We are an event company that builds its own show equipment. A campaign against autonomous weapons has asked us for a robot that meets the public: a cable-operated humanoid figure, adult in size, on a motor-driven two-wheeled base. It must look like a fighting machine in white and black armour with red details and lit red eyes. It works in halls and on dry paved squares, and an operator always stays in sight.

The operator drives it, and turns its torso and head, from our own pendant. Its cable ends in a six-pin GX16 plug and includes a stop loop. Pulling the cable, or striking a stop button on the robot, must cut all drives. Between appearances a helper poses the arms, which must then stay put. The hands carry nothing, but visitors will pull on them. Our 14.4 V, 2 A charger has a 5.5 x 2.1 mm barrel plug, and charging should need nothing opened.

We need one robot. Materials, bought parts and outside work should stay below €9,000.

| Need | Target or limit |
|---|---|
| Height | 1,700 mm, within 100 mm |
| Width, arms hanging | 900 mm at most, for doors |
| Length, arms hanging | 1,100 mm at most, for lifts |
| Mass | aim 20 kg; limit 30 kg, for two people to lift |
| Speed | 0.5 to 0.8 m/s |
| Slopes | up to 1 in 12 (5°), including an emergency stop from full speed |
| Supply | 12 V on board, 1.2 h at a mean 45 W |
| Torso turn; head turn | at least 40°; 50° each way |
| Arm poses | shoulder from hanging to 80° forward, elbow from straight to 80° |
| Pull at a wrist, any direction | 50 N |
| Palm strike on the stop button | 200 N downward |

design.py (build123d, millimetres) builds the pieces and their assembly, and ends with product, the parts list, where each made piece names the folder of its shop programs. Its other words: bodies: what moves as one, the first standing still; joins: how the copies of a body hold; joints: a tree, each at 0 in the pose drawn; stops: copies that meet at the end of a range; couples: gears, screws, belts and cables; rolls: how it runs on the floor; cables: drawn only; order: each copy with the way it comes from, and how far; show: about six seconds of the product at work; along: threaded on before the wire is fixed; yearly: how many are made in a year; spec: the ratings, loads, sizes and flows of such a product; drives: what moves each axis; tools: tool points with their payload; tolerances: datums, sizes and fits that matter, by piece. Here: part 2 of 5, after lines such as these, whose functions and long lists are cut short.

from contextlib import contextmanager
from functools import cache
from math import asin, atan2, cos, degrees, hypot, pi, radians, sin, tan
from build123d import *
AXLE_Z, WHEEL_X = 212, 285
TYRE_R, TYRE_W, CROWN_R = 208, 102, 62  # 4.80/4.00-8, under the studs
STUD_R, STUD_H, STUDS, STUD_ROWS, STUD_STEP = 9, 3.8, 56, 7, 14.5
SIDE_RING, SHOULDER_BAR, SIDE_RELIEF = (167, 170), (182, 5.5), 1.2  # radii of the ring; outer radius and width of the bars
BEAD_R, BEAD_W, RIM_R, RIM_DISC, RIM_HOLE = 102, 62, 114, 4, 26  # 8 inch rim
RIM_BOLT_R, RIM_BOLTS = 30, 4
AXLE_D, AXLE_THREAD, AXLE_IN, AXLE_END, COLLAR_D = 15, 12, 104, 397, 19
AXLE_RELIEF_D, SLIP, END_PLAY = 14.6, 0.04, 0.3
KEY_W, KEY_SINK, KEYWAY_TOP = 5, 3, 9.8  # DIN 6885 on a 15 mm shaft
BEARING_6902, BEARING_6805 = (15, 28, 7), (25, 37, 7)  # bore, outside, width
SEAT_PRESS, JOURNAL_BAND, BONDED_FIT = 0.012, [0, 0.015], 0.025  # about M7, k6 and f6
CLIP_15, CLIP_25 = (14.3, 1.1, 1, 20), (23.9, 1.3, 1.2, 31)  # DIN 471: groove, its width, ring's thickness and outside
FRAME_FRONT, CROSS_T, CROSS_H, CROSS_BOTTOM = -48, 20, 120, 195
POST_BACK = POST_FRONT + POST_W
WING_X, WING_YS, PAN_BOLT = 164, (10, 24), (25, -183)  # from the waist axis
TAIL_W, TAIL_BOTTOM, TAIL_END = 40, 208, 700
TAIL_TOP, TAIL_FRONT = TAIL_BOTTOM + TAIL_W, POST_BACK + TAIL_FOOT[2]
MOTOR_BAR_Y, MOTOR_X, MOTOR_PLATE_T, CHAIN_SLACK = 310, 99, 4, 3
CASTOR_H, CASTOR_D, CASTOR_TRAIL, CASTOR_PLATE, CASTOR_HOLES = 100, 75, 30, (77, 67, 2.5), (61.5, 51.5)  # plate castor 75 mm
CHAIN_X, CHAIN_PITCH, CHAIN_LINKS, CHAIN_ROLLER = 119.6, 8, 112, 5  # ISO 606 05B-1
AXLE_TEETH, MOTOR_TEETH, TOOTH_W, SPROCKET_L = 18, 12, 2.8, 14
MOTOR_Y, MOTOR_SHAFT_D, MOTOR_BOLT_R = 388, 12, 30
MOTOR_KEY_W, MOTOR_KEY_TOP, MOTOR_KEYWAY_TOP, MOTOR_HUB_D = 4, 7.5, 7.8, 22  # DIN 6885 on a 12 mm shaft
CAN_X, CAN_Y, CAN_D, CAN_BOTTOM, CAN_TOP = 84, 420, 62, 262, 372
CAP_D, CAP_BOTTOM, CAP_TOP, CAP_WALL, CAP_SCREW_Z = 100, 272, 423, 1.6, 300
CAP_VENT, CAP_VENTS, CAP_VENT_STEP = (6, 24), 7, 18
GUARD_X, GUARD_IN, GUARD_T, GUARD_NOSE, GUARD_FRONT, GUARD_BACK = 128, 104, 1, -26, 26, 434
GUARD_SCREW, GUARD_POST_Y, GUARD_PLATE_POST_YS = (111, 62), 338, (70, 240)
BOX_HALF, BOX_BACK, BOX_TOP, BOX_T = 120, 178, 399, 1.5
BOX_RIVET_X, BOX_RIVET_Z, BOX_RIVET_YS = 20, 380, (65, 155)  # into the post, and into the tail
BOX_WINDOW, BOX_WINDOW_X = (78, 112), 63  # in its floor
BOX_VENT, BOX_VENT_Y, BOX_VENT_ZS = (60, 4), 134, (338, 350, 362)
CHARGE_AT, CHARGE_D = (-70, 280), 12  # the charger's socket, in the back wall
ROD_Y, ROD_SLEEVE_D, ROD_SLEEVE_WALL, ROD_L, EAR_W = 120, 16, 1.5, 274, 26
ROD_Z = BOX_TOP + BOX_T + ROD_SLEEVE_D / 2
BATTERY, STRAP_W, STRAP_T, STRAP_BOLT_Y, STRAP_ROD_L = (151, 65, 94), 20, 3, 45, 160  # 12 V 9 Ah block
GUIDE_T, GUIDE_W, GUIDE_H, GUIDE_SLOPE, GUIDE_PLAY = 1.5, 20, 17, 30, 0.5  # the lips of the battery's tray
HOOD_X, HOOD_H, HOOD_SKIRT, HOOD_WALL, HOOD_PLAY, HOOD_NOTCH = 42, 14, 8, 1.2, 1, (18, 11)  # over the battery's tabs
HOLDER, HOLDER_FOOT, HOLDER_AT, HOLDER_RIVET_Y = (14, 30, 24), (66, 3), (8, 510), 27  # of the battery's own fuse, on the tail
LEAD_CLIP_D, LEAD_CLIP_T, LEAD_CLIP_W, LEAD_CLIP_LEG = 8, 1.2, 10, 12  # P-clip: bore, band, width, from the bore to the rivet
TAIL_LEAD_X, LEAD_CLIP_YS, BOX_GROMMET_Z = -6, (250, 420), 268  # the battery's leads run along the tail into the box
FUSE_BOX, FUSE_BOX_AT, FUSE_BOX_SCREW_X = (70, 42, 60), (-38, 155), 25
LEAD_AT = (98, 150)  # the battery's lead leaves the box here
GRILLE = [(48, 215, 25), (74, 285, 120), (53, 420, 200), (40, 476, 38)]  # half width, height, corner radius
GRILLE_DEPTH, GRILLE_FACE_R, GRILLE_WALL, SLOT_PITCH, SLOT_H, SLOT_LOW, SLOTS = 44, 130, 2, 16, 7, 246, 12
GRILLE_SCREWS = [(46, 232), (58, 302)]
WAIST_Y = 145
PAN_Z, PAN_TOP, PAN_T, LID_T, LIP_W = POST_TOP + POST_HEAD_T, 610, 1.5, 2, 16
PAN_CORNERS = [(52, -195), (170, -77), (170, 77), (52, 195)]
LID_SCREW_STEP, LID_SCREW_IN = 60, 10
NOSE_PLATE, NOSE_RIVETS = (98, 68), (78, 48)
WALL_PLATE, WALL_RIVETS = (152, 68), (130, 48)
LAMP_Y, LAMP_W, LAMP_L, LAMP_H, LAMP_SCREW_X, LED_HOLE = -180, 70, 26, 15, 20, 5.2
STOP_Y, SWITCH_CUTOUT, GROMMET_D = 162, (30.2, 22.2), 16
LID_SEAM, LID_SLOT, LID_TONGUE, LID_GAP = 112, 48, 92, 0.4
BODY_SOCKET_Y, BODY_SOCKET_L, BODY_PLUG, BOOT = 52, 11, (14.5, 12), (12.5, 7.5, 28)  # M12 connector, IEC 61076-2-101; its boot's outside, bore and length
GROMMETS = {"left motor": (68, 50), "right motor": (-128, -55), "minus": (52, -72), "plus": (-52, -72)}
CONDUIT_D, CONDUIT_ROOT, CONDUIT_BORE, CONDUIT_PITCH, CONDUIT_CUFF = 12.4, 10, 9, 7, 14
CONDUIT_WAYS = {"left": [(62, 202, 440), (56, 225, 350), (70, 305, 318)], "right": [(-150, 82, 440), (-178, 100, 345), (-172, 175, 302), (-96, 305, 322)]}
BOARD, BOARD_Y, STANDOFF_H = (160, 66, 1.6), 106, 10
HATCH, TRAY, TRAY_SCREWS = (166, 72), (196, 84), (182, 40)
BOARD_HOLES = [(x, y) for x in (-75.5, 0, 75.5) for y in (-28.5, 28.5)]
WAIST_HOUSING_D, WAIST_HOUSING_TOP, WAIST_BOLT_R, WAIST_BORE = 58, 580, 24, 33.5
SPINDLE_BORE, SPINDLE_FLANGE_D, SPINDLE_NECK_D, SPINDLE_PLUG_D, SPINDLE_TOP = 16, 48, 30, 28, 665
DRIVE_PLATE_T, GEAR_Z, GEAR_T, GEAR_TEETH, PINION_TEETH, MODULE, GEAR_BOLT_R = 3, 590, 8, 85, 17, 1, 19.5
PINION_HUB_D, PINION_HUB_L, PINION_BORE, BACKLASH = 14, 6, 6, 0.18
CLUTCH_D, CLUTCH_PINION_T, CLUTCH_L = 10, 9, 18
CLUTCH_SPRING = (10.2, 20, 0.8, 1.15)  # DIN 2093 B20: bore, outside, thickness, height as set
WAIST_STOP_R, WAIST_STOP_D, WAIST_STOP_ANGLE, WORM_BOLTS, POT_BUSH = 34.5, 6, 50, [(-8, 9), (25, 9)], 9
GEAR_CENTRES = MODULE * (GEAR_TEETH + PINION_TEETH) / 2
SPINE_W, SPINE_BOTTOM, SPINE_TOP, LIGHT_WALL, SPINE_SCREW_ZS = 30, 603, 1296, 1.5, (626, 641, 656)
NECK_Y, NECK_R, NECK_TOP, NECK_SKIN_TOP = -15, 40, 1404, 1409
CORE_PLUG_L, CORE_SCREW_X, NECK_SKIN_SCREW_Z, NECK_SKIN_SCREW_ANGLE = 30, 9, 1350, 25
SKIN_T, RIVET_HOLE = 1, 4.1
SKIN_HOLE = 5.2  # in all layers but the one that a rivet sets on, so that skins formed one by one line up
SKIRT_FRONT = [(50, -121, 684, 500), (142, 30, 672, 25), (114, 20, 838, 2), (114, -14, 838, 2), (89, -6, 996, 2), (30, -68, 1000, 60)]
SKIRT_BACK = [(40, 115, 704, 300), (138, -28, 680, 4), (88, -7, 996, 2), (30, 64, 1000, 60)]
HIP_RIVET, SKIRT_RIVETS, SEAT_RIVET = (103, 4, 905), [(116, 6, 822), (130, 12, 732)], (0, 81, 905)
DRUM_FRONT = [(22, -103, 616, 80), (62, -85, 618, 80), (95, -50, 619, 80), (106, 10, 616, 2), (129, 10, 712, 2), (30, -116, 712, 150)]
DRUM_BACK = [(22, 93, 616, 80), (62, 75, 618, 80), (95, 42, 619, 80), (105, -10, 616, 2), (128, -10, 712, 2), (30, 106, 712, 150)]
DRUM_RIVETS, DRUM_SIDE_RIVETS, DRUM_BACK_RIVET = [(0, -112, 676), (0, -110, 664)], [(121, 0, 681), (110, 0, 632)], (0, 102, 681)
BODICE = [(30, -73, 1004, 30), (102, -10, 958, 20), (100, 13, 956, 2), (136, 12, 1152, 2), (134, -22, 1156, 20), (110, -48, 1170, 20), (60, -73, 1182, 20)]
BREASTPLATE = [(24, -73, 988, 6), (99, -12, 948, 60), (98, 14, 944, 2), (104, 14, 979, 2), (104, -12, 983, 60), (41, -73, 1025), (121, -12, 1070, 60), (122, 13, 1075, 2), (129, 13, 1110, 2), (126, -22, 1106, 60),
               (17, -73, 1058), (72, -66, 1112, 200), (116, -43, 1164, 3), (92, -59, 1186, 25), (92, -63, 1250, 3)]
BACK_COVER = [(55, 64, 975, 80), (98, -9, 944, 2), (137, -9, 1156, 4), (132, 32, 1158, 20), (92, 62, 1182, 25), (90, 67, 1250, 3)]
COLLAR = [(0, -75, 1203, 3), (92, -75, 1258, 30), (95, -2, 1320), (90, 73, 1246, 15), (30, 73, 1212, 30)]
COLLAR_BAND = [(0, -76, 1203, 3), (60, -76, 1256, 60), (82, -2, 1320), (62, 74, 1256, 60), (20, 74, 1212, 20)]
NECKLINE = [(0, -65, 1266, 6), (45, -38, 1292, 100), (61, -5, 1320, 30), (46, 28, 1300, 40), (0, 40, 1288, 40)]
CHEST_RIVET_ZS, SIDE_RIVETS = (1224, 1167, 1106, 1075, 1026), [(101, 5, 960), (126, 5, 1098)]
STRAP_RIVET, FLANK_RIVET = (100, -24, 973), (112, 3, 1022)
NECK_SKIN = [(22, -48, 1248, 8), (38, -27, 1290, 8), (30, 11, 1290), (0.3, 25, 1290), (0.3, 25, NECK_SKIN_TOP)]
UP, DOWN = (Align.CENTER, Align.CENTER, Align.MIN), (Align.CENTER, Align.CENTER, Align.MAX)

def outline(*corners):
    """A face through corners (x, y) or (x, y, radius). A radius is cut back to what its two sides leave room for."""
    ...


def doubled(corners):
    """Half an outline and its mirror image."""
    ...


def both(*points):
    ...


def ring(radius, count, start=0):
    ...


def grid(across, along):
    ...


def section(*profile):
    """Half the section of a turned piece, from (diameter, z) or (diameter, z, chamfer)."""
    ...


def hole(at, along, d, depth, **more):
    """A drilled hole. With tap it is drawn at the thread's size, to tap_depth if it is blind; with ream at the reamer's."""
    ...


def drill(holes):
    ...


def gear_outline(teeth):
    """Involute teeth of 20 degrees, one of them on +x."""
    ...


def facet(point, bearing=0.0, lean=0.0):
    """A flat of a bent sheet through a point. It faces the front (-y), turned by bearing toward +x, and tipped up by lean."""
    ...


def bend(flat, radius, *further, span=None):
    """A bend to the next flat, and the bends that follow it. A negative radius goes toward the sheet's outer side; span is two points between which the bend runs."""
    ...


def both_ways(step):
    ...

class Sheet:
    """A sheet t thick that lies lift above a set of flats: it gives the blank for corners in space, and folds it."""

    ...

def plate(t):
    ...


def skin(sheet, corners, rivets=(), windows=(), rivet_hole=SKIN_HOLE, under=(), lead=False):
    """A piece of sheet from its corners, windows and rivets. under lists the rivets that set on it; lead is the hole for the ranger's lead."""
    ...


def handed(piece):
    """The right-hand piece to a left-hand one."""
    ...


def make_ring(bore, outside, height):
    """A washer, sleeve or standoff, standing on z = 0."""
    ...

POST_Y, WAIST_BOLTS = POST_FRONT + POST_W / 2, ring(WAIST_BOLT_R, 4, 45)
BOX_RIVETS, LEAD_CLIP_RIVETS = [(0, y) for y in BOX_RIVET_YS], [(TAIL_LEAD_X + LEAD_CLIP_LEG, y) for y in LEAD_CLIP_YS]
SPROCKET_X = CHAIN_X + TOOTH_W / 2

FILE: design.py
def make_tyre():
    """One pitch of the tread, repeated all round. Tube and air are drawn solid."""
    crown, shoulder, pitch = TYRE_R - CROWN_R, radians(52), 360 / STUDS
    edge = (crown + CROWN_R * cos(shoulder), CROWN_R * sin(shoulder))
    with BuildPart() as slice_:
        with BuildSketch(Plane.XZ):
            with BuildLine():
                ThreePointArc(edge, (TYRE_R, 0), (edge[0], -edge[1]))
                for side in (1, -1):
                    ThreePointArc((edge[0], side * edge[1]), (crown + 15, side * TYRE_W / 2), (RIM_R, side * BEAD_W / 2))
                Polyline((RIM_R, BEAD_W / 2), (BEAD_R, BEAD_W / 2), (BEAD_R, -BEAD_W / 2), (RIM_R, -BEAD_W / 2))
            make_face()
            with Locations((SIDE_RING[0], 0)):
                Rectangle(SIDE_RING[1] - SIDE_RING[0], TYRE_W + 2 * SIDE_RELIEF, align=(Align.MIN, Align.CENTER))
        revolve(axis=Axis.Z, revolution_arc=pitch)
        with PolarLocations(SHOULDER_BAR[0], 2, pitch / 4, pitch):
            Box(SHOULDER_BAR[0] - SIDE_RING[0] - 1, SHOULDER_BAR[1], TYRE_W + 2 * SIDE_RELIEF, align=(Align.MAX, Align.CENTER, Align.CENTER))
        rows = range(-(STUD_ROWS // 2), STUD_ROWS // 2 + 1)
        with BuildSketch(*[Rot(0, 0, turn) * Pos(crown, 0, 0) * Rot(0, row * STUD_STEP, 0) * Plane.YZ.offset(CROWN_R - 2).location for row in rows for turn in ([pitch / 2] if row % 2 else [0, pitch])]):
            RegularPolygon(STUD_R, 6, rotation=90)
        extrude(amount=STUD_H + 2)
        ends = [Plane.ZX, Plane.XZ.rotated((0, 0, pitch))]
        for end in ends:
            split(bisect_by=end)
    skin_faces = [f for f in slice_.faces() if not any(f.is_coplanar(end) or f.is_coplanar(-end) for end in ends)]
    with BuildPart() as tyre:
        add(Solid(Shell([f.rotate(Axis.Z, i * pitch) for i in range(STUDS) for f in skin_faces])), clean=False)
    return tyre.part


def make_rim():
    """Two pressed steel halves, back to back."""
    half = [(RIM_HOLE / 2, RIM_DISC / 2), (62, RIM_DISC / 2, 12), (84, 12, 8), (98, 18, 5), (BEAD_R - 2, BEAD_W / 2 + 2, 3), (RIM_R + 1, BEAD_W / 2 + 4), (RIM_R - 0.5, BEAD_W / 2), (BEAD_R, BEAD_W / 2), (BEAD_R, 16)]
    with BuildPart() as rim:
        revolve(Plane.XZ * outline(*half, (64, 0.2), (64, -0.2), *[(r, -z, *more) for r, z, *more in reversed(half)]), Axis.Z)
        with Locations(*ring(RIM_BOLT_R, RIM_BOLTS, 45)):
            Hole(3.3)
    return rim.part


def make_castor_plate():
    length, width, t = CASTOR_PLATE
    with BuildPart() as top:
        with BuildSketch():
            RectangleRounded(length, width, 6)
            with Locations(*grid(*CASTOR_HOLES)):
                Circle(4.1, mode=Mode.SUBTRACT)
        extrude(amount=-t)
        revolve(section((0, -t), (36, -t), (46, -6.8), (10, -6.8), (10, -14.2), (15, -14.2), (10, -16.6), (0, -16.6)), Axis.Z)  # upper race and king pin
    return top.part


def make_castor_fork():
    axle = (-CASTOR_TRAIL, CASTOR_D / 2 - CASTOR_H)
    with BuildPart() as fork:
        with BuildSketch(Plane.XZ):
            add(outline((-25, -11.5), (25, -11.5), (25, -21), (axle[0] + 2, axle[1] - 17, 10), (axle[0] - 14, axle[1] - 4, 10)))
        extrude(amount=18.5, both=True)
        with Locations((0, 0, -14)):
            Box(120, 32, 100, align=DOWN, mode=Mode.SUBTRACT)
        revolve(section((0, -11.5), (50, -11.5), (46, -7), (0, -7)), Axis.Z)  # lower race
        Hole(5.1)
        with Locations(Plane.XZ), Locations(axle):
            Cylinder(4, 48)
    return fork.part


def make_castor_wheel():
    with BuildPart() as wheel:
        with Locations(Plane.XZ), Locations((-CASTOR_TRAIL, CASTOR_D / 2 - CASTOR_H)):
            Cylinder(CASTOR_D / 2, 25)
            fillet(wheel.edges().filter_by(GeomType.CIRCLE), 4)
            Cylinder(9, 31.6)
            Hole(4.1)
    return wheel.part


# ---------------------------------------------------------------- wheel drives
def pitch_radius(teeth):
    return CHAIN_PITCH / 2 / sin(pi / teeth)


def make_sprocket(teeth, gap, hub, bore, key, key_top, set_screw=0):
    """Its hub points to -z; gap is the angle of a tooth gap."""
    pitch, seat = pitch_radius(teeth), CHAIN_ROLLER / 2 + 0.05
    with BuildPart() as sprocket:
        with BuildSketch():
            Circle(pitch + 2)
            with PolarLocations(pitch, teeth, gap):
                Circle(seat, mode=Mode.SUBTRACT)
                Polygon((-seat / 2, -0.86 * seat), (3, -seat - 2), (3, seat + 2), (-seat / 2, 0.86 * seat), align=None, mode=Mode.SUBTRACT)
        extrude(amount=-TOOTH_W)
        Cylinder(hub / 2, SPROCKET_L, align=DOWN)
        Hole(bore / 2)
        Box(key_top, key, SPROCKET_L, align=(Align.MIN, Align.CENTER, Align.MAX), mode=Mode.SUBTRACT)
        if set_screw:
            with Locations(Plane.YZ), Locations((0, -9, hub / 2)):
                Hole(set_screw / 2, hub / 2 - key_top + 0.01)
    return sprocket.part


def make_axle_sprocket():
    return make_sprocket(AXLE_TEETH, 180, 30, AXLE_D, KEY_W, KEYWAY_TOP)


def make_motor_sprocket():
    return make_sprocket(MOTOR_TEETH, 0, MOTOR_HUB_D, MOTOR_SHAFT_D, MOTOR_KEY_W, MOTOR_KEYWAY_TOP, 4)


def make_chain():
    """The side plates are drawn as two bands."""
    front, back = pitch_radius(AXLE_TEETH), pitch_radius(MOTOR_TEETH)
    slope = asin((front - back) / MOTOR_Y)
    wrap, run = AXLE_TEETH * (pi / 2 + slope) / (2 * pi), MOTOR_Y * cos(slope) / CHAIN_PITCH
    pins = []
    for link in range(CHAIN_LINKS // 2 + 1):
        if link < wrap:
            pins.append(Vector(-front, 0).rotate(Axis.Z, -360 * link / AXLE_TEETH))
        elif link < wrap + run:
            pins.append(Vector(sin(slope), cos(slope)) * front + Vector(cos(slope), -sin(slope)) * (link - wrap) * CHAIN_PITCH)
        else:
            pins.append(Vector(MOTOR_Y, 0) + Vector(back, 0).rotate(Axis.Z, 360 * (CHAIN_LINKS / 2 - link) / MOTOR_TEETH))
    pins += [Vector(p.X, -p.Y) for p in pins[1:-1]]

    def loop(off):
        touch = [Vector(x, 0) + Vector(sin(slope), side * cos(slope)) * (r + off) for x, r, side in ((0, front, 1), (MOTOR_Y, back, 1), (MOTOR_Y, back, -1), (0, front, -1))]
        return Wire([Edge.make_line(*touch[:2]), Edge.make_three_point_arc(touch[1], (MOTOR_Y + back + off, 0), touch[2]), Edge.make_line(*touch[2:]), Edge.make_three_point_arc(touch[3], (-front - off, 0), touch[0])])

    with BuildPart() as chain:
        for z in (-3.2, 1.6):
            extrude(Pos(0, 0, z) * Face(loop(3.5), [loop(-3.5)]), amount=1.6, dir=(0, 0, 1))
        with Locations(*pins):
            Cylinder(CHAIN_ROLLER / 2, 7.6)
    return chain.part


CAN = (CAN_Y - MOTOR_Y, CAN_X - MOTOR_X)
MOTOR_PLUG = (-30, 34, -21)


@cache
def make_left_wheel_motor():
    """A wiper gearmotor: the output is along z, its three feet lie on z = 0, the can stands up along y."""
    upright = Plane((CAN[0], 0, CAN[1]), x_dir=(1, 0, 0), z_dir=(0, 1, 0))
    with BuildPart() as motor:
        with Locations((0, 0, -6)):
            Cylinder(42, 30, align=DOWN)
        fillet(motor.edges().filter_by(GeomType.CIRCLE), 3)
        with Locations(*ring(MOTOR_BOLT_R, 3)):
            Cylinder(7, 8, align=DOWN)
        Cylinder(11, 8, align=DOWN)
        low, high = CAN_BOTTOM - AXLE_Z, CAN_TOP - AXLE_Z
        revolve(upright * section((0, -38), (24, -38, 3), (24, low - 22), (36, low - 8), (36, low), (CAN_D, low, 2), (CAN_D, high, 6), (0, high)), Axis(upright.origin, upright.z_dir))
        with Locations(MOTOR_PLUG):
            Box(18, 20, 18)  # its plug
        with Locations(*ring(MOTOR_BOLT_R, 3)):
            Hole(3, 14)
        Hole(MOTOR_SHAFT_D / 2 + 0.03, 28)
    return motor.part


def make_right_wheel_motor():
    return handed(make_left_wheel_motor())


def make_wheel_motor_shaft():
    with BuildPart() as shaft:
        revolve(section((0, -27.9), (MOTOR_SHAFT_D, -27.9), (MOTOR_SHAFT_D, SPROCKET_X - MOTOR_X, 0.5), (0, SPROCKET_X - MOTOR_X)), Axis.Z)
        with Locations((MOTOR_KEY_TOP - MOTOR_KEY_W / 2, 0, SPROCKET_X - MOTOR_X - SPROCKET_L / 2 - 1)):
            Box(MOTOR_KEY_W, MOTOR_KEY_W, 12)  # its key
    return shaft.part


def make_motor_cap():
    """Slides over the can on four ribs, and is held by a set screw. Air rises round the can and leaves by the slots in its back."""
    height, stop = CAP_TOP - CAP_BOTTOM, CAN_TOP - CAP_BOTTOM
    with BuildPart() as cap:
        revolve(Plane.XZ * outline((CAP_D / 2 - CAP_WALL, 0), (CAP_D / 2, 0), (CAP_D / 2, height - 3, 9), (CAP_D / 2 - 16, height, 30), (0, height), (0, height - CAP_WALL), (CAP_D / 2 - 16, height - CAP_WALL, 28), (CAP_D / 2 - CAP_WALL, height - 3 - CAP_WALL, 7.5)), Axis.Z)
        rib = outline((CAN_D / 2 + 1.2, 4), (CAP_D / 2 - 1, 4), (CAP_D / 2 - 1, stop + 12), (CAN_D / 2 - 10, stop + 12), (CAN_D / 2 - 10, stop), (CAN_D / 2 + 0.2, stop), (CAN_D / 2 + 0.2, 8))
        for turn in range(45, 360, 90):
            extrude(Rot(0, 0, turn) * (Plane.XZ * rib), amount=0.8, both=True)
        with Locations(Plane.ZX), Locations((CAP_SCREW_Z - CAP_BOTTOM, 0, CAP_D / 2 - 0.8)):
            Cylinder(5.5, (CAP_D - CAN_D) / 2 - 1.5, align=DOWN)
            Hole(2.2, CAP_D / 4)
            Hole(2.5, 10)
        with BuildSketch(*[Plane.ZX.rotated((0, 0, CAP_VENT_STEP * (i - CAP_VENTS // 2))).offset(CAP_D / 2 - 4) for i in range(CAP_VENTS)]), Locations((stop + 14 + CAP_VENT[1] / 2, 0)):
            SlotOverall(CAP_VENT[1], CAP_VENT[0])
        extrude(amount=5, mode=Mode.SUBTRACT)
    return cap.part


GUARD_HALF, GUARD_POST_L = TAIL_TOP - AXLE_Z, GUARD_X - MOTOR_X - MOTOR_PLATE_T
GUARD_SHEET = Sheet(facet((GUARD_X, 0, 0), 90), GUARD_T, *[bend(facet((0, 0, side * (GUARD_HALF - GUARD_T)), 0, side * 90), 1, span=[(GUARD_X, y, 0) for y in (GUARD_NOSE - 1, GUARD_BACK - 2)]) for side in (1, -1)],
                    bend(facet((0, GUARD_BACK, 0), 180), 1, span=[(GUARD_X, 0, side * (GUARD_HALF - 3)) for side in (1, -1)]))


def make_chain_guard():
    """Its flanges reach on past the upright, over the axle's sprocket. Both have the hole for the nut, so that it fits either side."""
    sheet, end = GUARD_SHEET, GUARD_BACK - 2.3
    with BuildSketch() as blank:
        add(sheet.outline([(GUARD_X, y, z * (GUARD_HALF - 2)) for y, z in ((GUARD_FRONT, 1), (GUARD_BACK - 1, 1), (GUARD_BACK - 1, -1), (GUARD_FRONT, -1))]))
        add(sheet.flange(sheet.bends[2], (GUARD_IN, GUARD_BACK, 0)))
        for side in (1, -1):
            root, z = side * (GUARD_HALF - 3), side * GUARD_HALF
            add(sheet.outline([(GUARD_X, GUARD_FRONT, root), (GUARD_X, end, root), (GUARD_IN, end, z, 3), (GUARD_IN, GUARD_NOSE, z, 4), (GUARD_X - 4, GUARD_NOSE, z, 4), (GUARD_X - 4, GUARD_FRONT, z)]))
            with sheet.spots((*GUARD_SCREW, z)):
                Circle(2.1, mode=Mode.SUBTRACT)
        with sheet.spots(*[(GUARD_X, y, 0) for y in (GUARD_POST_Y, *GUARD_PLATE_POST_YS)]):
            Circle(2.25, mode=Mode.SUBTRACT)
    return sheet.fold(blank.sketch)


GUARD_PLATE_X = GUARD_X - GUARD_POST_L - GUARD_T
GUARD_PLATE_SHEET = Sheet(facet((GUARD_PLATE_X, 0, 0), 90), GUARD_T, bend(facet((0, GUARD_NOSE - 1.5, 0), 180), -1))


def make_guard_plate():
    """Shuts the guard's inner side from the motor plate to the cross member; its two tabs shut the front."""
    back, half, nose, tab = MOTOR_BAR_Y - TAIL_W / 2 - 6, GUARD_HALF - 2, GUARD_NOSE - 1.5, 16
    upper = [(GUARD_PLATE_X, back, half, 3), (GUARD_X - 2, nose, half, 2), (GUARD_X - 2, nose, tab, 2), (GUARD_PLATE_X, nose + 4, tab, 1)]
    return skin(GUARD_PLATE_SHEET, upper + [(x, y, -z, r) for x, y, z, r in reversed(upper)], [(GUARD_PLATE_X, y, 0) for y in GUARD_PLATE_POST_YS], rivet_hole=4.5)


def make_guard_post():
    with BuildPart() as post:
        with BuildSketch():
            RegularPolygon(3.5, 6, major_radius=False)
            Circle(2, mode=Mode.SUBTRACT)
        extrude(amount=GUARD_POST_L)
    return post.part


# ---------------------------------------------------------------- battery box and grille
BOX_FLOOR, BOX_IN, BOX_Y = TAIL_TOP + BOX_T, BOX_HALF - BOX_T, (POST_BACK + BOX_BACK) / 2
BOX_CORNERS = [(BOX_IN - 2, POST_BACK + BOX_T + 2), (BOX_IN - 2, BOX_BACK - BOX_T - 2), (2 - BOX_IN, BOX_BACK - BOX_T - 2), (2 - BOX_IN, POST_BACK + BOX_T + 2)]
BOX_WALLS = [facet((BOX_IN, BOX_Y, BOX_TOP), 90), facet((0, BOX_BACK - BOX_T, BOX_TOP), 180), facet((-BOX_IN, BOX_Y, BOX_TOP), -90), facet((0, POST_BACK + BOX_T, BOX_TOP))]
BOX_SHEET = Sheet(facet((0, BOX_Y, BOX_FLOOR), 0, -90), BOX_T, *[bend(wall, 2, span=[(*BOX_CORNERS[i], 0), (*BOX_CORNERS[(i + 1) % 4], 0)]) for i, wall in enumerate(BOX_WALLS)])
COVER_SHEET = Sheet(facet((0, BOX_Y, BOX_TOP), 0, 90), BOX_T, bend(facet((0, BOX_BACK + 2.2, 0), 180), 2))
FUSE_BOX_SCREWS = [(FUSE_BOX_AT[0] + x, FUSE_BOX_AT[1]) for x in (FUSE_BOX_SCREW_X, -FUSE_BOX_SCREW_X)]
CHARGE_SEAT = Plane((CHARGE_AT[0], BOX_BACK, CHARGE_AT[1]), x_dir=(1, 0, 0), z_dir=(0, 1, 0)).location
BOX_GROMMET_SEAT = Plane((TAIL_LEAD_X, BOX_BACK - BOX_T, BOX_GROMMET_Z), x_dir=(1, 0, 0), z_dir=(0, 1, 0)).location
BATTERY_Z = TAIL_TOP + GUIDE_T
BATTERY_TOP = BATTERY_Z + BATTERY[2]
STRAP_TOP, GUIDE_X, GUIDE_Y = BATTERY_TOP + HOOD_WALL, *[size / 2 + GUIDE_PLAY + GUIDE_T for size in BATTERY[:2]]
GUIDE_XS = (STRAP_W / 2 + 3, STRAP_W / 2 + 3 + GUIDE_W)
GUIDE_SHEET = Sheet(Plane.XY, GUIDE_T, *both_ways(bend(facet((GUIDE_X, 0, 0), -90, GUIDE_SLOPE), -GUIDE_T)),
                    *[bend(facet((0, side * GUIDE_Y, 0), 90 - 90 * side, GUIDE_SLOPE), -GUIDE_T, span=[(end * (x + off), 0, 0) for x, off in zip(GUIDE_XS, (-1.5, 1.5))]) for side in (1, -1) for end in (1, -1)])


def make_battery_box():
    """Takes in the battery's leads, and carries its charging socket and, on the cover, the fuse box."""
    sheet = BOX_SHEET
    with BuildSketch() as blank:
        add(sheet.outline([(x, y, BOX_FLOOR) for x, y in BOX_CORNERS]))
        add([sheet.flange(one, wall.origin, 0.5) for one, wall in zip(sheet.bends, BOX_WALLS)])
        for x in (BOX_IN, -BOX_IN):  # ears for the rod
            add(sheet.outline([(x, ROD_Y + side * EAR_W / 2, z, r) for side, z, r in ((-1, BOX_TOP - 5, 0), (1, BOX_TOP - 5, 0), (1, ROD_Z + 11, 11), (-1, ROD_Z + 11, 11))]))
        with sheet.spots(*both((BOX_IN, ROD_Y, ROD_Z))):
            Circle(3.2, mode=Mode.SUBTRACT)
        with sheet.spots(*[(x, y, BOX_FLOOR) for x, y in BOX_RIVETS]):
            Circle(SKIN_HOLE / 2, mode=Mode.SUBTRACT)
        with sheet.spots(*both((BOX_WINDOW_X, BOX_Y, BOX_FLOOR))):
            RectangleRounded(*BOX_WINDOW, 10, mode=Mode.SUBTRACT)
        with sheet.spots(*both((BOX_RIVET_X, POST_BACK, BOX_RIVET_Z))):
            Circle(RIVET_HOLE / 2, mode=Mode.SUBTRACT)
        with sheet.spots(*both((*GUARD_SCREW, BOX_FLOOR))):
            Circle(1.8, mode=Mode.SUBTRACT)
        with sheet.spots(*both(*[(BOX_IN, BOX_VENT_Y, z) for z in BOX_VENT_ZS])):
            SlotOverall(*BOX_VENT, rotation=90, mode=Mode.SUBTRACT)
        with sheet.spots(CHARGE_SEAT.position):
            Circle(CHARGE_D / 2 + 0.1, mode=Mode.SUBTRACT)
        with sheet.spots(BOX_GROMMET_SEAT.position):
            Circle(GROMMET_D / 2, mode=Mode.SUBTRACT)
    return sheet.fold(blank.sketch)


def make_battery_cover():
    """The ears of the box stand in its notches, and the rod holds it down."""
    sheet, notch = COVER_SHEET, EAR_W / 2 + 0.4
    edge = [(BOX_HALF + 2, POST_BACK + 0.4, 3), (BOX_HALF + 2, ROD_Y - notch), (BOX_IN - 0.4, ROD_Y - notch), (BOX_IN - 0.4, ROD_Y + notch), (BOX_HALF + 2, ROD_Y + notch)]
    with BuildSketch() as blank:
        add(sheet.outline(doubled([(x, y, BOX_TOP, *r) for x, y, *r in edge] + [(BOX_HALF + 2, BOX_BACK + 3, BOX_TOP - 16, 3)])))
        with sheet.spots((*FUSE_BOX_AT, BOX_TOP), (*LEAD_AT, BOX_TOP)):
            Circle(5, mode=Mode.SUBTRACT)
        with sheet.spots(*[(x, y, BOX_TOP) for x, y in FUSE_BOX_SCREWS]):
            Circle(2.25, mode=Mode.SUBTRACT)
    return sheet.fold(blank.sketch)


def make_battery_tray():
    """A cross with six sloped lips, which lead the battery to its place between the tie rods."""
    flare, half, (near, far) = GUIDE_H * tan(radians(GUIDE_SLOPE)), STRAP_W / 2 - 1, GUIDE_XS
    quarter = [(GUIDE_X + flare, GUIDE_W * 0.75, GUIDE_H, 3), (far, GUIDE_W * 0.75, 0, 4), (far, GUIDE_Y + flare, GUIDE_H, 3), (near, GUIDE_Y + flare, GUIDE_H, 3),
               (near, GUIDE_Y - 6, 0, 1.5), (half, GUIDE_Y - 6, 0, 1.5), (half, STRAP_BOLT_Y + 8, 0, 3)]
    corners = doubled([(x, -y, *more) for x, y, *more in reversed(quarter)] + quarter)
    return skin(GUIDE_SHEET, corners, [(0, side * STRAP_BOLT_Y, 0) for side in (1, -1)], rivet_hole=4.5)


def make_battery_strap():
    """Two tie rods draw it down across the battery's middle, 49 mm from the tabs."""
    with BuildSketch() as blank:
        RectangleRounded(STRAP_W, 2 * (STRAP_BOLT_Y + 8), 4)
        with Locations((0, STRAP_BOLT_Y), (0, -STRAP_BOLT_Y)):
            Circle(2.25, mode=Mode.SUBTRACT)
    return plate(STRAP_T).fold(blank.sketch)


CHARGE_TABS = both((2.5, 0, -18))


def make_charge_socket():
    """For a 5.5 x 2.1 barrel plug; its flange stands on z = 0."""
    with BuildPart() as socket:
        revolve(section((0, -13), (CHARGE_D, -13), (CHARGE_D, 0), (CHARGE_D + 2, 0), (CHARGE_D + 2, 2, 0.5), (5.8, 2), (5.8, -8), (2, -8), (2, 0), (0, 0)), Axis.Z)
        with Locations(*CHARGE_TABS):
            Box(0.5, 3, 5, align=UP)
    return socket.part


TAB_X, TAB_LEAD_STEP = BATTERY[0] / 2 - 16, 4.5
BATTERY_TABS = [(TAB_X, y, BATTERY[2] + 3) for y in (-22, 22)]


def make_battery():
    with BuildPart() as battery:
        Box(*BATTERY, align=UP)
        fillet(battery.edges().filter_by(Axis.Z), 3)
        with Locations(*BATTERY_TABS):
            Box(0.8, 6.3, 6.2)
    return battery.part


def make_terminal_hood():
    """Covers the battery's tabs. Its tongue lies under the strap, on the tie rods; z = 0 is the battery's top."""
    t, end, half = HOOD_WALL, *[size / 2 + HOOD_PLAY for size in BATTERY[:2]]
    with BuildPart() as hood:
        with BuildSketch(Plane.XZ):
            add(outline((0, 0), (HOOD_X - t, 0), (HOOD_X - t, -HOOD_SKIRT), (end + t, -HOOD_SKIRT), (end + t, HOOD_H + t, 2 + t), (HOOD_X - t, HOOD_H + t, 2 + t), (HOOD_X - t, t, 2), (0, t)))
        extrude(amount=half + t, both=True)
        with BuildSketch(Plane.XZ):
            add(outline((0, 0), (0, -HOOD_SKIRT), (end, -HOOD_SKIRT), (end, HOOD_H, 2), (HOOD_X, HOOD_H, 2), (HOOD_X, 0)))
        extrude(amount=half, both=True, mode=Mode.SUBTRACT)
        with BuildSketch(Plane.XZ.offset(half)), Locations((TAB_X - TAB_LEAD_STEP / 2, 0)):  # the leads leave to the front
            RectangleRounded(HOOD_NOTCH[0], 2 * HOOD_NOTCH[1], 2)
        extrude(amount=t, mode=Mode.SUBTRACT)
        with BuildSketch():
            RectangleRounded(STRAP_W, 2 * (STRAP_BOLT_Y + 8), 4)
            with Locations((0, STRAP_BOLT_Y), (0, -STRAP_BOLT_Y)):
                Circle(2.5, mode=Mode.SUBTRACT)
        extrude(amount=t)
    return hood.part


def make_fuse_holder():
    """For one blade fuse, under a cap; a lead leaves at each end."""
    with BuildPart() as holder:
        with BuildSketch():
            SlotOverall(HOLDER_FOOT[0], HOLDER[0], rotation=90)
            with Locations((0, HOLDER_RIVET_Y), (0, -HOLDER_RIVET_Y)):
                Circle(2.25, mode=Mode.SUBTRACT)
        extrude(amount=HOLDER_FOOT[1])
        Box(*HOLDER, align=UP)
        fillet(holder.edges().group_by(Axis.Z)[-1], 2)
    return holder.part


def make_lead_clip():
    """Drawn closed, with its legs as one. The leads run along y."""
    outside = LEAD_CLIP_D / 2 + LEAD_CLIP_T
    with BuildPart() as clip:
        with BuildSketch(Plane.XZ):
            Rectangle(LEAD_CLIP_LEG + LEAD_CLIP_W / 2, 2 * LEAD_CLIP_T, align=(Align.MIN, Align.MIN))
            with Locations((0, outside)):
                Circle(outside)
                Circle(LEAD_CLIP_D / 2, mode=Mode.SUBTRACT)
        extrude(amount=LEAD_CLIP_W / 2, both=True)
        with Locations((LEAD_CLIP_LEG, 0)):
            Hole(2.2)
    return clip.part


def make_fuse_box():
    with BuildPart() as box:
        Box(*FUSE_BOX, align=UP)
        fillet(box.edges().filter_by(Axis.Z) + box.edges().group_by(Axis.Z)[-1], 4)
        with Locations(*both((FUSE_BOX_SCREW_X, 0))):
            Hole(2, 10)
    return box.part


def make_rod_sleeve():
    return make_ring(ROD_SLEEVE_D - 2 * ROD_SLEEVE_WALL, ROD_SLEEVE_D, 2 * BOX_IN)


def make_grille():
    """Its back lies on y = 0."""
    def body(wall):
        with BuildPart() as solid:
            rim = outline(*doubled([(x - wall, z + (wall if i == 0 else -wall if i == len(GRILLE) - 1 else 0), r - wall) for i, (x, z, r) in enumerate(GRILLE)]))
            extrude(Plane.XZ.offset(-bool(wall)) * rim, amount=GRILLE_DEPTH + 2)
            with Locations((0, GRILLE_FACE_R - GRILLE_DEPTH, GRILLE[0][1] - 1)):
                Cylinder(GRILLE_FACE_R - wall, 2 * CROSS_H + 40, align=UP, rotation=(0, 0, 90), mode=Mode.INTERSECT)
        return solid.part

    with BuildPart() as grille:
        add(body(0))
        add(body(GRILLE_WALL), mode=Mode.SUBTRACT)
        with Locations(*[(x, -GRILLE_DEPTH, SLOT_LOW + i * SLOT_PITCH) for i in range(SLOTS) for x in (CROSS_H / 2 + 3, -CROSS_H / 2 - 3)]):
            Box(CROSS_H, GRILLE_DEPTH + 8, SLOT_H, mode=Mode.SUBTRACT)
        with Locations((0, -GRILLE_DEPTH, GRILLE[0][1])):
            Box(6, 6, GRILLE[-1][1], align=(Align.CENTER, Align.MIN, Align.MIN))  # the middle rib
        for x, z in both(*GRILLE_SCREWS):  # bosses, each tied to the wall by a web
            with Locations(Plane.XZ), Locations((x, z)):
                Cylinder(5, 16, align=UP)
                with Locations((6 if x > 0 else -6, 0)):
                    Box(12, 4, 16, align=UP)
                Hole(1.7, 14)
        add(body(0), mode=Mode.INTERSECT)
        split(bisect_by=Plane.ZX.offset(0.1 - GRILLE_DEPTH))  # a flat down the middle rib
    return grille.part

# ---------------------------------------------------------------- platform; its origin lies on the waist axis, under the pan
PAN_H, OCTAGON = PAN_TOP - PAN_Z, [Vector(p) for p in doubled(PAN_CORNERS)]
PAN_SIDES = list(zip(OCTAGON, OCTAGON[1:] + OCTAGON[:1]))
PAN_WALLS = [Plane((a + b) / 2 + Vector(0, 0, PAN_H / 2), x_dir=b - a, z_dir=(b - a).cross(Vector(0, 0, 1))) for a, b in PAN_SIDES]  # their outer faces
PAN_RELIEF = 2 * PAN_T * tan(pi / 8) + 0.02
PAN_SHEET = Sheet(facet((0, 0, PAN_T), 0, -90), PAN_T, *[bend(wall.offset(-PAN_T), PAN_T, *[bend(facet((0, 0, PAN_H - PAN_T), 0, 90), PAN_T)] * (i % 2 == 0), span=[a + wall.x_dir * PAN_RELIEF, b - wall.x_dir * PAN_RELIEF])
                                                         for i, (wall, (a, b)) in enumerate(zip(PAN_WALLS, PAN_SIDES))])
TOP_SCREWS = [tuple(PAN_WALLS[i].from_local_coords((step, 0, -LID_SCREW_IN)))[:2] for i in (0, 2, 4, 6) for step in (LID_SCREW_STEP, -LID_SCREW_STEP, *[0] * (i in (2, 4)))]
LID_SCREWS, STOP_PLATE_SCREWS = [p for p in TOP_SCREWS if p[1] < LID_SEAM], [p for p in TOP_SCREWS if p[1] > LID_SEAM]
SEAM_X = sum(PAN_CORNERS[2]) - LID_SEAM
BOARD_Z = STANDOFF_H - PAN_T
SOCKET_SEAT, SWITCH_SEAT, NOSE_SEAT = PAN_WALLS[3].location, PAN_WALLS[4].location, PAN_WALLS[7].location
WALL_SEATS = [PAN_WALLS[i].location for i in (0, 1, 5, 6)]
BODY_SEAT = Pos(0, BODY_SOCKET_Y, PAN_T)
BODY_PLUG_SEAT = BODY_SEAT * Pos(0, 0, -BODY_SOCKET_L)
LAMP_SCREWS = both((LAMP_SCREW_X, LAMP_Y))


def make_platform_pan():
    """Eight walls, welded at the corners; the four slanted ones have a lip for the lid. The seams are drawn open."""
    sheet = PAN_SHEET
    with BuildSketch() as blank:
        add(outline(*[tuple(Axis(a.start, a.along).intersect(Axis(b.start, b.along)))[:2] for a, b in zip(sheet.bends, sheet.bends[1:] + sheet.bends[:1])]))
        add([sheet.flange(one, wall.from_local_coords((0, PAN_H / 2, -LIP_W if one.further else 0))) for one, wall in zip(sheet.bends, PAN_WALLS)])
        Circle(SPINDLE_BORE / 2 + 9, mode=Mode.SUBTRACT)
        for points, d in ((WAIST_BOLTS + both(PAN_BOLT), 5.5), (GROMMETS.values(), GROMMET_D), ([(x, y + BOARD_Y) for x, y in grid(*TRAY_SCREWS)], 4.2)):
            with sheet.spots(*[(x, y, 0) for x, y in points]):
                Circle(d / 2, mode=Mode.SUBTRACT)
        with sheet.spots((0, BOARD_Y, 0)):
            RectangleRounded(*HATCH, 4, mode=Mode.SUBTRACT)
        with sheet.spots(*[(x, y, PAN_H) for x, y in TOP_SCREWS]):
            Circle(2.1, mode=Mode.SUBTRACT)
        with sheet.spots(*[(NOSE_SEAT * Pos(x, y)).position for x, y in grid(*NOSE_RIVETS)], *[(seat * Pos(x, y)).position for seat in WALL_SEATS for x, y in grid(*WALL_RIVETS)]):
            Circle(RIVET_HOLE / 2, mode=Mode.SUBTRACT)
        with sheet.spots(SOCKET_SEAT.position, BODY_SEAT.position):
            Circle(8.1, mode=Mode.SUBTRACT)  # M16, of the GX16 and M12 sockets
        add(sheet.outline([tuple((SWITCH_SEAT * Pos(x * SWITCH_CUTOUT[0] / 2, y * SWITCH_CUTOUT[1] / 2)).position) for x, y in ((1, 1), (-1, 1), (-1, -1), (1, -1))]), mode=Mode.SUBTRACT)
    return sheet.fold(blank.sketch)


def make_board_tray():
    """Shuts the hatch in the pan's floor, and comes down with the board on it."""
    with BuildSketch() as blank:
        RectangleRounded(*TRAY, 14)
        for points, d in ((BOARD_HOLES, 4.2), (grid(*TRAY_SCREWS), 3.6)):
            with Locations(*points):
                Circle(d / 2, mode=Mode.SUBTRACT)
    return plate(PAN_T).fold(blank.sketch)


def make_platform_lid():
    """Slotted, so that it slides off forward under the torso and bares the waist drive."""
    with BuildSketch() as blank:
        add(outline(*doubled([*[(x, y, 3) for x, y in PAN_CORNERS[:3]], (SEAM_X, LID_SEAM, 1), (LID_SLOT / 2, LID_SEAM, 3), (LID_SLOT / 2, -LID_SLOT / 2, LID_SLOT / 2 - 1)])))
        with Locations(*LID_SCREWS, *LAMP_SCREWS):
            Circle(1.8, mode=Mode.SUBTRACT)
        with Locations((0, LAMP_Y + 7)):
            Circle(3, mode=Mode.SUBTRACT)
    return plate(LID_T).fold(blank.sketch)


def make_stop_plate():
    """Lies on the pan's back wall and lips, and bears a palm's strike on the stop button. The board's plugs are under it."""
    seam, tongue = LID_SEAM + LID_GAP, LID_SLOT / 2 - LID_GAP
    with BuildSketch() as blank:
        add(outline(*doubled([(tongue, LID_TONGUE, 3), (tongue, seam, 2), (SEAM_X - LID_GAP, seam, 1), (*PAN_CORNERS[3], 3)])))
        with Locations(*STOP_PLATE_SCREWS):
            Circle(1.8, mode=Mode.SUBTRACT)
        with Locations((0, STOP_Y)):
            Circle(11.15, mode=Mode.SUBTRACT)  # 22 mm stop button
    return plate(LID_T).fold(blank.sketch)


def facing(size, rivets):
    with BuildSketch() as blank:
        RectangleRounded(*size, 4)
        with Locations(*grid(*rivets)):
            Circle(SKIN_HOLE / 2, mode=Mode.SUBTRACT)
    return plate(SKIN_T).fold(blank.sketch)


def make_nose_plate():
    return facing(NOSE_PLATE, NOSE_RIVETS)


def make_wall_plate():
    return facing(WALL_PLATE, WALL_RIVETS)


LAMP_SEAT = Plane((0, -LAMP_L / 2 + 4, LAMP_H / 2 - 0.5), z_dir=(0, -1, 0)).location


def make_lamp_hood():
    with BuildPart() as hood:
        with BuildSketch(Plane.XZ):
            add(outline((-LAMP_W / 2, 0), (LAMP_W / 2, 0), (LAMP_W / 2 - 3, LAMP_H - 5, 6), (0, LAMP_H + 1, 90), (3 - LAMP_W / 2, LAMP_H - 5, 6)))
        extrude(amount=LAMP_L / 2, both=True)
        with Locations((0, -LAMP_L / 2 + 3, 0)):
            Box(14, LAMP_L - 6, LAMP_H - 3, align=(Align.CENTER, Align.MIN, Align.MIN), mode=Mode.SUBTRACT)
        with Locations(LAMP_SEAT):
            Hole(LED_HOLE / 2, 6)
        with Locations(*both((LAMP_SCREW_X, 0))):
            Hole(1.15, 9)
    return hood.part


def make_stop_button():
    """Head and body, which go in from the front."""
    with BuildPart() as button:
        revolve(section((0, -20), (22, -20), (22, 0), (29.5, 0), (29.5, 11, 1), (18, 11), (18, 20), (40, 22), (40, 34), (26, 39), (0, 39)), Axis.Z)
    return button.part


def make_stop_contacts():
    """Fixing ring and contact block, which go on from behind."""
    with BuildPart() as block:
        with Locations((0, 0, -LID_T)):
            Cylinder(14.5, 22, align=DOWN)
        with Locations((0, 0, -22)):
            Box(38, 10, 25, align=DOWN)
        Hole(11, 20)
    return block.part


SWITCH_TABS = [(x, y, -21.5) for x in (0, 10) for y in (5.5, -5.5)]


def make_main_switch():
    with BuildPart() as switch:
        Box(32, 25, 2.2, align=UP)
        extrude(Plane.XZ * outline((-12, 2), (12, 2), (12, 6.2), (0, 3.4), (-12, 2.8)), amount=9, both=True)
        Box(SWITCH_CUTOUT[0] - 0.2, SWITCH_CUTOUT[1] - 0.2, 17, align=DOWN)
        for side in (1, -1):  # spring catches
            extrude(Plane.XZ * outline((side * 14, -PAN_T), (side * (SWITCH_CUTOUT[0] / 2 + 0.5), -PAN_T), (side * 14, -12)), amount=5, both=True)
        with Locations(*SWITCH_TABS):
            Box(0.8, 6.3, 9.2)
    return switch.part


def make_control_socket():
    """GX16, 6 pins: its flange lies behind the wall."""
    with BuildPart() as socket:
        revolve(section((0, -12), (9, -12), (9, -7.5), (16, -7.5), (16, -2.5), (19, -2.5), (19, 0), (16, 0), (16, 11.5), (13.2, 11.5), (13.2, 2), (0, 2)), Axis.Z)
        with Locations((0, 0, 2)), Locations((0, 0), *ring(3.8, 5, 18)):
            Cylinder(0.5, 7, align=UP)
    return socket.part


@cache
def conduit_line(side):
    """From its grommet in the pan's floor down to the motor's plug."""
    (x, y), out = GROMMETS[f"{side} motor"], 1 if side == "left" else -1
    plug_x, plug_y, plug_z = MOTOR_PLUG
    end = (out * (MOTOR_X + plug_z), MOTOR_Y + plug_x, AXLE_Z + plug_y + 10)
    return Spline((x, WAIST_Y + y, PAN_Z - CONDUIT_CUFF / 2), *CONDUIT_WAYS[side], end, tangents=[(0, 0, -1)] * 2)


def conduit(side):
    """Its plain cuff is pushed into the grommet."""
    line = conduit_line(side)
    ribs = round(line.length / CONDUIT_PITCH)
    planes = [Plane(line @ share, x_dir=Vector(1, 0.3, 0).cross(line % share), z_dir=line % share) for share in (i / (4 * ribs) for i in range(4 * ribs - 3))]
    planes.insert(0, planes[0].offset(-CONDUIT_CUFF))
    with BuildPart() as hose:
        add(Solid.make_loft([Wire.make_circle((CONDUIT_D if i % 4 < 2 else CONDUIT_ROOT) / 2, p) for i, p in enumerate(planes)], ruled=True))
        add(Solid.make_loft([Wire.make_circle(CONDUIT_BORE / 2, p) for p in (planes[0], *planes[1::4])], ruled=True), mode=Mode.SUBTRACT)
    return hose.part


def make_left_conduit():
    return conduit("left")


def make_right_conduit():
    return conduit("right")


def make_body_socket():
    """M12, 12 poles, keyed; its flange stands on z = 0, inside the pan."""
    with BuildPart() as socket:
        revolve(section((0, 14), (12, 14, 1), (12, 4), (20, 4), (20, 0), (16, 0), (16, -BODY_SOCKET_L, 0.5), (12, -BODY_SOCKET_L), (12, -2), (0, -2)), Axis.Z)
    return socket.part


def make_body_plug():
    """Its contacts and coupling screw, slim enough to pass the spindle; the shoulder lies on z = 0."""
    d, length = BODY_PLUG
    with BuildPart() as plug:
        revolve(section((0, 8), (12, 8, 0.5), (12, 0), (d, 0, 0.5), (d, -length, 0.5), (0, -length)), Axis.Z)
    return plug.part


def make_body_plug_boot():
    """Moulded on the leads of head and servo."""
    (d, bore, length), top = BOOT, -BODY_PLUG[1]
    with BuildPart() as boot:
        revolve(section((bore, top), (d, top), (d, top - length / 2), (bore + 2, top - length), (bore, top - length)), Axis.Z)
    return boot.part


def make_thin_nut(d, flats):
    with BuildPart() as nut:
        with BuildSketch():
            RegularPolygon(flats / 2, 6, major_radius=False)
            Circle(d / 2, mode=Mode.SUBTRACT)
        extrude(amount=2)
    return nut.part


def make_control_board():
    with BuildPart() as board:
        Box(*BOARD, align=UP)
        with Locations(*BOARD_HOLES):
            Hole(1.6)
    return board.part


# ---------------------------------------------------------------- waist; z is the height above the floor
WAIST_BASE, WAIST_D, WAIST_W = PAN_Z + PAN_T, BEARING_6805[1] - SEAT_PRESS, BEARING_6805[2]
LOW_BEARING_Z, DRIVE_PLATE_TOP = WAIST_BASE + 5, WAIST_HOUSING_TOP + DRIVE_PLATE_T
WAIST_HOUSING = [(WAIST_D, WAIST_BASE, 0.5), (WAIST_HOUSING_D, WAIST_BASE, 0.5), (WAIST_HOUSING_D, WAIST_HOUSING_TOP, 0.5), (WAIST_D, WAIST_HOUSING_TOP, 0.4), (WAIST_D, WAIST_HOUSING_TOP - WAIST_W), (WAIST_BORE, WAIST_HOUSING_TOP - WAIST_W),
                 (WAIST_BORE, LOW_BEARING_Z + WAIST_W), (WAIST_D, LOW_BEARING_Z + WAIST_W)]
WAIST_HOUSING_HOLES = [*[hole((x, y, WAIST_BASE), (0, 0, 1), 4.2, 16, tap=5, tap_depth=12.5) for x, y in WAIST_BOLTS], *[hole((x, y, WAIST_HOUSING_TOP), (0, 0, -1), 3.3, 12, tap=4, tap_depth=9) for x, y in WAIST_BOLTS]]
JOURNAL, GROOVE_Z = BEARING_6805[0] - BONDED_FIT, LOW_BEARING_Z - END_PLAY - CLIP_25[1]
SPINDLE = [(SPINDLE_BORE, WAIST_BASE + 1, 0.5), (JOURNAL, WAIST_BASE + 1, 0.5), (JOURNAL, GROOVE_Z), (CLIP_25[0], GROOVE_Z), (CLIP_25[0], GROOVE_Z + CLIP_25[1]), (JOURNAL, GROOVE_Z + CLIP_25[1]), (JOURNAL, WAIST_HOUSING_TOP), (28.5, WAIST_HOUSING_TOP), (28.5, GEAR_Z - 4),
           (SPINDLE_FLANGE_D, GEAR_Z - 4), (SPINDLE_FLANGE_D, GEAR_Z), (SPINDLE_NECK_D - 0.04, GEAR_Z), (SPINDLE_NECK_D - 0.04, SPINE_BOTTOM, 0.3), (SPINDLE_PLUG_D - SLIP, SPINE_BOTTOM), (SPINDLE_PLUG_D - SLIP, SPINDLE_TOP, 1), (SPINDLE_BORE, SPINDLE_TOP, 0.5)]
GEAR_BOLTS = ring(GEAR_BOLT_R, 4, 45)
SPINE_SCREWS = [Plane((0, SPINE_W / 2, z), z_dir=(0, 1, 0)) for z in SPINE_SCREW_ZS]
SPINDLE_HOLES = [*[hole((x, y, GEAR_Z), (0, 0, -1), 2.5, 7, tap=3) for x, y in GEAR_BOLTS], *[hole((0, (SPINDLE_PLUG_D - SLIP) / 2, p.origin.Z), -p.z_dir, 3.3, 9, tap=4) for p in SPINE_SCREWS]]
GEAR_HOLES = [*[hole((x, y, GEAR_T), (0, 0, -1), 3.4, GEAR_T + 1) for x, y in GEAR_BOLTS], hole((0, -WAIST_STOP_R, GEAR_T), (0, 0, -1), 5, GEAR_T + 4, tap=WAIST_STOP_D)]
GEAR = [(SPINDLE_NECK_D, 0, 0.4), (MODULE * (GEAR_TEETH + 2), 0), (MODULE * (GEAR_TEETH + 2), GEAR_T), (SPINDLE_NECK_D, GEAR_T, 0.4)]
PINION = [(PINION_BORE, -PINION_HUB_L, 0.3), (PINION_HUB_D, -PINION_HUB_L, 0.3), (PINION_HUB_D, 0), (MODULE * (PINION_TEETH + 2), 0), (MODULE * (PINION_TEETH + 2), GEAR_T), (PINION_BORE, GEAR_T, 0.3)]
PINION_HOLES = [hole((PINION_HUB_D / 2, 0, -PINION_HUB_L / 2), (-1, 0, 0), 2.5, 6.5, tap=3)]
MOTOR_PINION = [(CLUTCH_D, 0, 0.3), (PINION[3][0], 0), (PINION[3][0], CLUTCH_PINION_T), (CLUTCH_D, CLUTCH_PINION_T, 0.3)]
CLUTCH_HUB = [*PINION[:3], (CLUTCH_D - SLIP, 0), (CLUTCH_D - SLIP, CLUTCH_L, 0.6), (PINION_BORE, CLUTCH_L)]
CLUTCH_HOLES = [hole((PINION_HUB_D / 2, 0, -PINION_HUB_L / 2), (-1, 0, 0), 3.3, 6.5, tap=4)]
WORM_SCREWS = [(GEAR_CENTRES + x, side * y) for x, y in WORM_BOLTS for side in (1, -1)]


def make_waist_housing():
    with BuildPart() as housing:
        revolve(section(*WAIST_HOUSING), Axis.Z)
        drill(WAIST_HOUSING_HOLES)
    return housing.part


def make_waist_spindle():
    """Hollow, for the lead to the neck and head."""
    with BuildPart() as spindle:
        revolve(section(*SPINDLE), Axis.Z)
        drill(SPINDLE_HOLES)
    return spindle.part


def make_waist_gear():
    """Runs greased."""
    with BuildPart() as gear:
        revolve(section(*GEAR), Axis.Z)
        extrude(gear_outline(GEAR_TEETH), amount=GEAR_T, mode=Mode.INTERSECT)
        drill(GEAR_HOLES)
    return gear.part


def make_clutch_hub():
    """The motor's pinion is pressed on its flange with 420 N and slips at 0.9 N m, so that a hand that turns the torso can't break the worm."""
    with BuildPart() as hub:
        revolve(section(*CLUTCH_HUB), Axis.Z)
        drill(CLUTCH_HOLES)
    return hub.part


def make_motor_pinion():
    with BuildPart() as pinion:
        extrude(gear_outline(PINION_TEETH), amount=CLUTCH_PINION_T)
        revolve(section(*MOTOR_PINION), Axis.Z, mode=Mode.INTERSECT)
    return pinion.part


def make_clutch_spring():
    bore, outside, t, height = CLUTCH_SPRING
    with BuildPart() as spring:
        revolve(section((outside, 0), (outside, t), (bore + 2, height), (bore, height), (bore, height - t), (outside - 2, 0)), Axis.Z)
    return spring.part


def make_sensor_pinion():
    with BuildPart() as pinion:
        extrude(gear_outline(PINION_TEETH), amount=GEAR_T)
        Cylinder(PINION_HUB_D / 2, PINION_HUB_L, align=DOWN)
        revolve(section(*PINION), Axis.Z, mode=Mode.INTERSECT)
        drill(PINION_HOLES)
    return pinion.part


def make_drive_plate():
    """Carries the waist motor and potentiometer, keeps the upper bearing in, and ends the travel with its slot."""
    with BuildSketch() as blank:
        add(outline((-GEAR_CENTRES - 14, -13, 10), (-26, -47, 30), (26, -47, 30), (GEAR_CENTRES + 33, -16, 5), (GEAR_CENTRES + 33, 16, 5), (0, 33, 30), (-GEAR_CENTRES - 14, 13, 10)))
        Circle(WAIST_BORE / 2, mode=Mode.SUBTRACT)
        with BuildLine(mode=Mode.PRIVATE) as arc:
            CenterArc((0, 0), WAIST_STOP_R, -90 - WAIST_STOP_ANGLE, 2 * WAIST_STOP_ANGLE)
        SlotArc(arc.edge(), WAIST_STOP_D + 1, mode=Mode.SUBTRACT)
        for points, d in ((WAIST_BOLTS, 4.5), (WORM_SCREWS, 3.4), ([(GEAR_CENTRES, 0)], 8), ([(-GEAR_CENTRES, 0)], POT_BUSH + 0.2)):
            with Locations(*points):
                Circle(d / 2, mode=Mode.SUBTRACT)
    return plate(DRIVE_PLATE_T).fold(blank.sketch)


def make_waist_motor():
    """A 46 x 32 worm gearmotor: its face lies on z = 0, the motor points to +x."""
    with BuildPart() as motor:
        with Locations((8.5, 0, 0)):
            Box(46, 32, 25, align=DOWN)
        fillet(motor.edges().filter_by(Axis.Z), 3)
        with Locations(Plane.YZ), Locations((3.5, -12.5, 31.5)):
            Cylinder(12.2, 31, align=UP)
        with Locations(*[(x, side * y) for x, y in WORM_BOLTS for side in (1, -1)]):
            Hole(1.5, 6)
        Hole(PINION_BORE / 2 + 0.03, 18)
    return motor.part


def make_flatted_shaft(inside, outside):
    with BuildPart() as shaft:
        revolve(section((0, -inside), (PINION_BORE - 0.02, -inside), (PINION_BORE - 0.02, outside, 0.3), (0, outside)), Axis.Z)
        with Locations((PINION_BORE / 2, 0, outside)):
            Box(1, PINION_BORE, 10, align=DOWN, mode=Mode.SUBTRACT)
    return shaft.part


def make_waist_potentiometer():
    with BuildPart() as pot:
        Cylinder(11.1, 19, align=DOWN)
        Cylinder(POT_BUSH / 2, 8, align=UP)
        Hole(PINION_BORE / 2 + 0.03, 14)
        with Locations(*[(-13, 0, z) for z in (-5, -10, -15)]):
            Box(6, 3, 0.6)
    return pot.part


# ---------------------------------------------------------------- torso skins
CHEST, BACK = facet((0, -73, 950)), facet((0, 70, 950), 180)
FLANK = facet((99, 0, 950), 90, -10.5)
ROUND_THE_RIBS = both_ways(bend(facet((38, -73, 950), 32, -4), 100, bend(FLANK, 45)))
BODICE_SHEET = Sheet(CHEST, SKIN_T, *ROUND_THE_RIBS)
BREAST_SHEET = Sheet(CHEST, SKIN_T, *ROUND_THE_RIBS, lift=SKIN_T)
BACK_SHEET = Sheet(BACK, SKIN_T, *both_ways(bend(facet((45, 70, 950), 150, -4), 80, bend(FLANK, 35))), lift=2 * SKIN_T)
OVER_THE_SHOULDERS = bend(facet((0, -73, 1258), 0, 45), 15, bend(facet((0, 70, 1258), 180, 45), 30, bend(BACK.offset(SKIN_T), 15)))
COLLAR_SHEET, BAND_SHEET = (Sheet(CHEST, SKIN_T, OVER_THE_SHOULDERS, lift=layer * SKIN_T) for layer in (2, 3))
HIP, SEAT = facet((89, 0, 988), 90, 9), facet((0, 66, 988), 180, 10)
SKIRT_FRONT_SHEET = Sheet(facet((0, -70, 988), 0, 10), SKIN_T, *both_ways(bend(facet((36, -70, 988), 34, 10), 90, bend(HIP.offset(SKIN_T), 45))))
SKIRT_BACK_SHEET = Sheet(SEAT, SKIN_T, *both_ways(bend(facet((40, 66, 988), 146, 10), 80, bend(HIP, 40))))
DRUM_FACE, DRUM_SIDE, DRUM_REAR = facet((0, -114, 700), 0, -8), facet((124, 0, 700), 90, -13), facet((0, 104, 700), 180, -8)
DRUM_FRONT_SHEET = Sheet(DRUM_FACE, SKIN_T, *both_ways(bend(facet((52, -114, 700), 42, -10), 70, bend(DRUM_SIDE.offset(SKIN_T), 50))))
DRUM_BACK_SHEET = Sheet(DRUM_REAR, SKIN_T, *both_ways(bend(facet((52, 104, 700), 138, -10), 70, bend(DRUM_SIDE, 40))))
NECK_SHEET = Sheet(facet((0, NECK_Y - NECK_R, NECK_TOP)), SKIN_T, *both_ways(bend(facet((NECK_R, 0, 0), 90), NECK_R - 1.5, bend(facet((0, NECK_Y + NECK_R, 0), 180), NECK_R - 1.5))))
CHEST_RIVETS = [(0, CHEST.origin.Y, z) for z in CHEST_RIVET_ZS]
BACK_RIVETS = [(0, BACK.origin.Y, CHEST_RIVET_ZS[i]) for i in (0, 2)]
NECK_SKIN_SCREWS = both((NECK_R * sin(radians(NECK_SKIN_SCREW_ANGLE)), NECK_Y + NECK_R * cos(radians(NECK_SKIN_SCREW_ANGLE)), NECK_SKIN_SCREW_Z))


def make_drum_front():
    return skin(DRUM_FRONT_SHEET, doubled(DRUM_FRONT), DRUM_RIVETS + both(*DRUM_SIDE_RIVETS))


def make_drum_back():
    """The spine's screws pass its three large holes: with them out and its plug pulled, the torso lifts off whole."""
    sheet, rear = DRUM_BACK_SHEET, DRUM_REAR
    with BuildSketch() as blank:
        add(sheet.outline(doubled(DRUM_BACK)))
        with sheet.spots(DRUM_BACK_RIVET, *both(DRUM_SIDE_RIVETS[0])):
            Circle(SKIN_HOLE / 2, mode=Mode.SUBTRACT)
        with sheet.spots(*both(DRUM_SIDE_RIVETS[1])):
            Circle(RIVET_HOLE / 2, mode=Mode.SUBTRACT)
        with sheet.spots(*[(0, rear.origin.Y + (rear.origin.Z - z) * rear.z_dir.Z / rear.z_dir.Y, z) for z in SPINE_SCREW_ZS]):
            Circle(4.5, mode=Mode.SUBTRACT)
    return sheet.fold(blank.sketch)


def make_skirt_front():
    return skin(SKIRT_FRONT_SHEET, doubled(SKIRT_FRONT), both(*SKIRT_RIVETS))


def make_skirt_back():
    return skin(SKIRT_BACK_SHEET, doubled(SKIRT_BACK), [SEAT_RIVET] + both(HIP_RIVET), under=both(*SKIRT_RIVETS))


def make_bodice():
    return skin(BODICE_SHEET, doubled(BODICE), CHEST_RIVETS[2:3] + both(SIDE_RIVETS[1]), under=[CHEST_RIVETS[1], *CHEST_RIVETS[3:], *both(SIDE_RIVETS[0], STRAP_RIVET, FLANK_RIVET)])


def make_breastplate():
    """With the crossed straps, in one piece."""
    return skin(BREAST_SHEET, doubled(BREASTPLATE), CHEST_RIVETS + both(*SIDE_RIVETS, STRAP_RIVET))


def make_back_cover():
    return skin(BACK_SHEET, doubled(BACK_COVER), BACK_RIVETS + both(*SIDE_RIVETS, FLANK_RIVET))


def make_collar():
    return skin(COLLAR_SHEET, doubled(COLLAR), [CHEST_RIVETS[0], BACK_RIVETS[0]], [doubled(NECKLINE)])


def make_collar_band():
    return skin(BAND_SHEET, doubled(COLLAR_BAND), [CHEST_RIVETS[0], BACK_RIVETS[0]], [doubled(NECKLINE)])


def make_neck_sleeve():
    return skin(NECK_SHEET, doubled(NECK_SKIN), NECK_SKIN_SCREWS, rivet_hole=3.4)
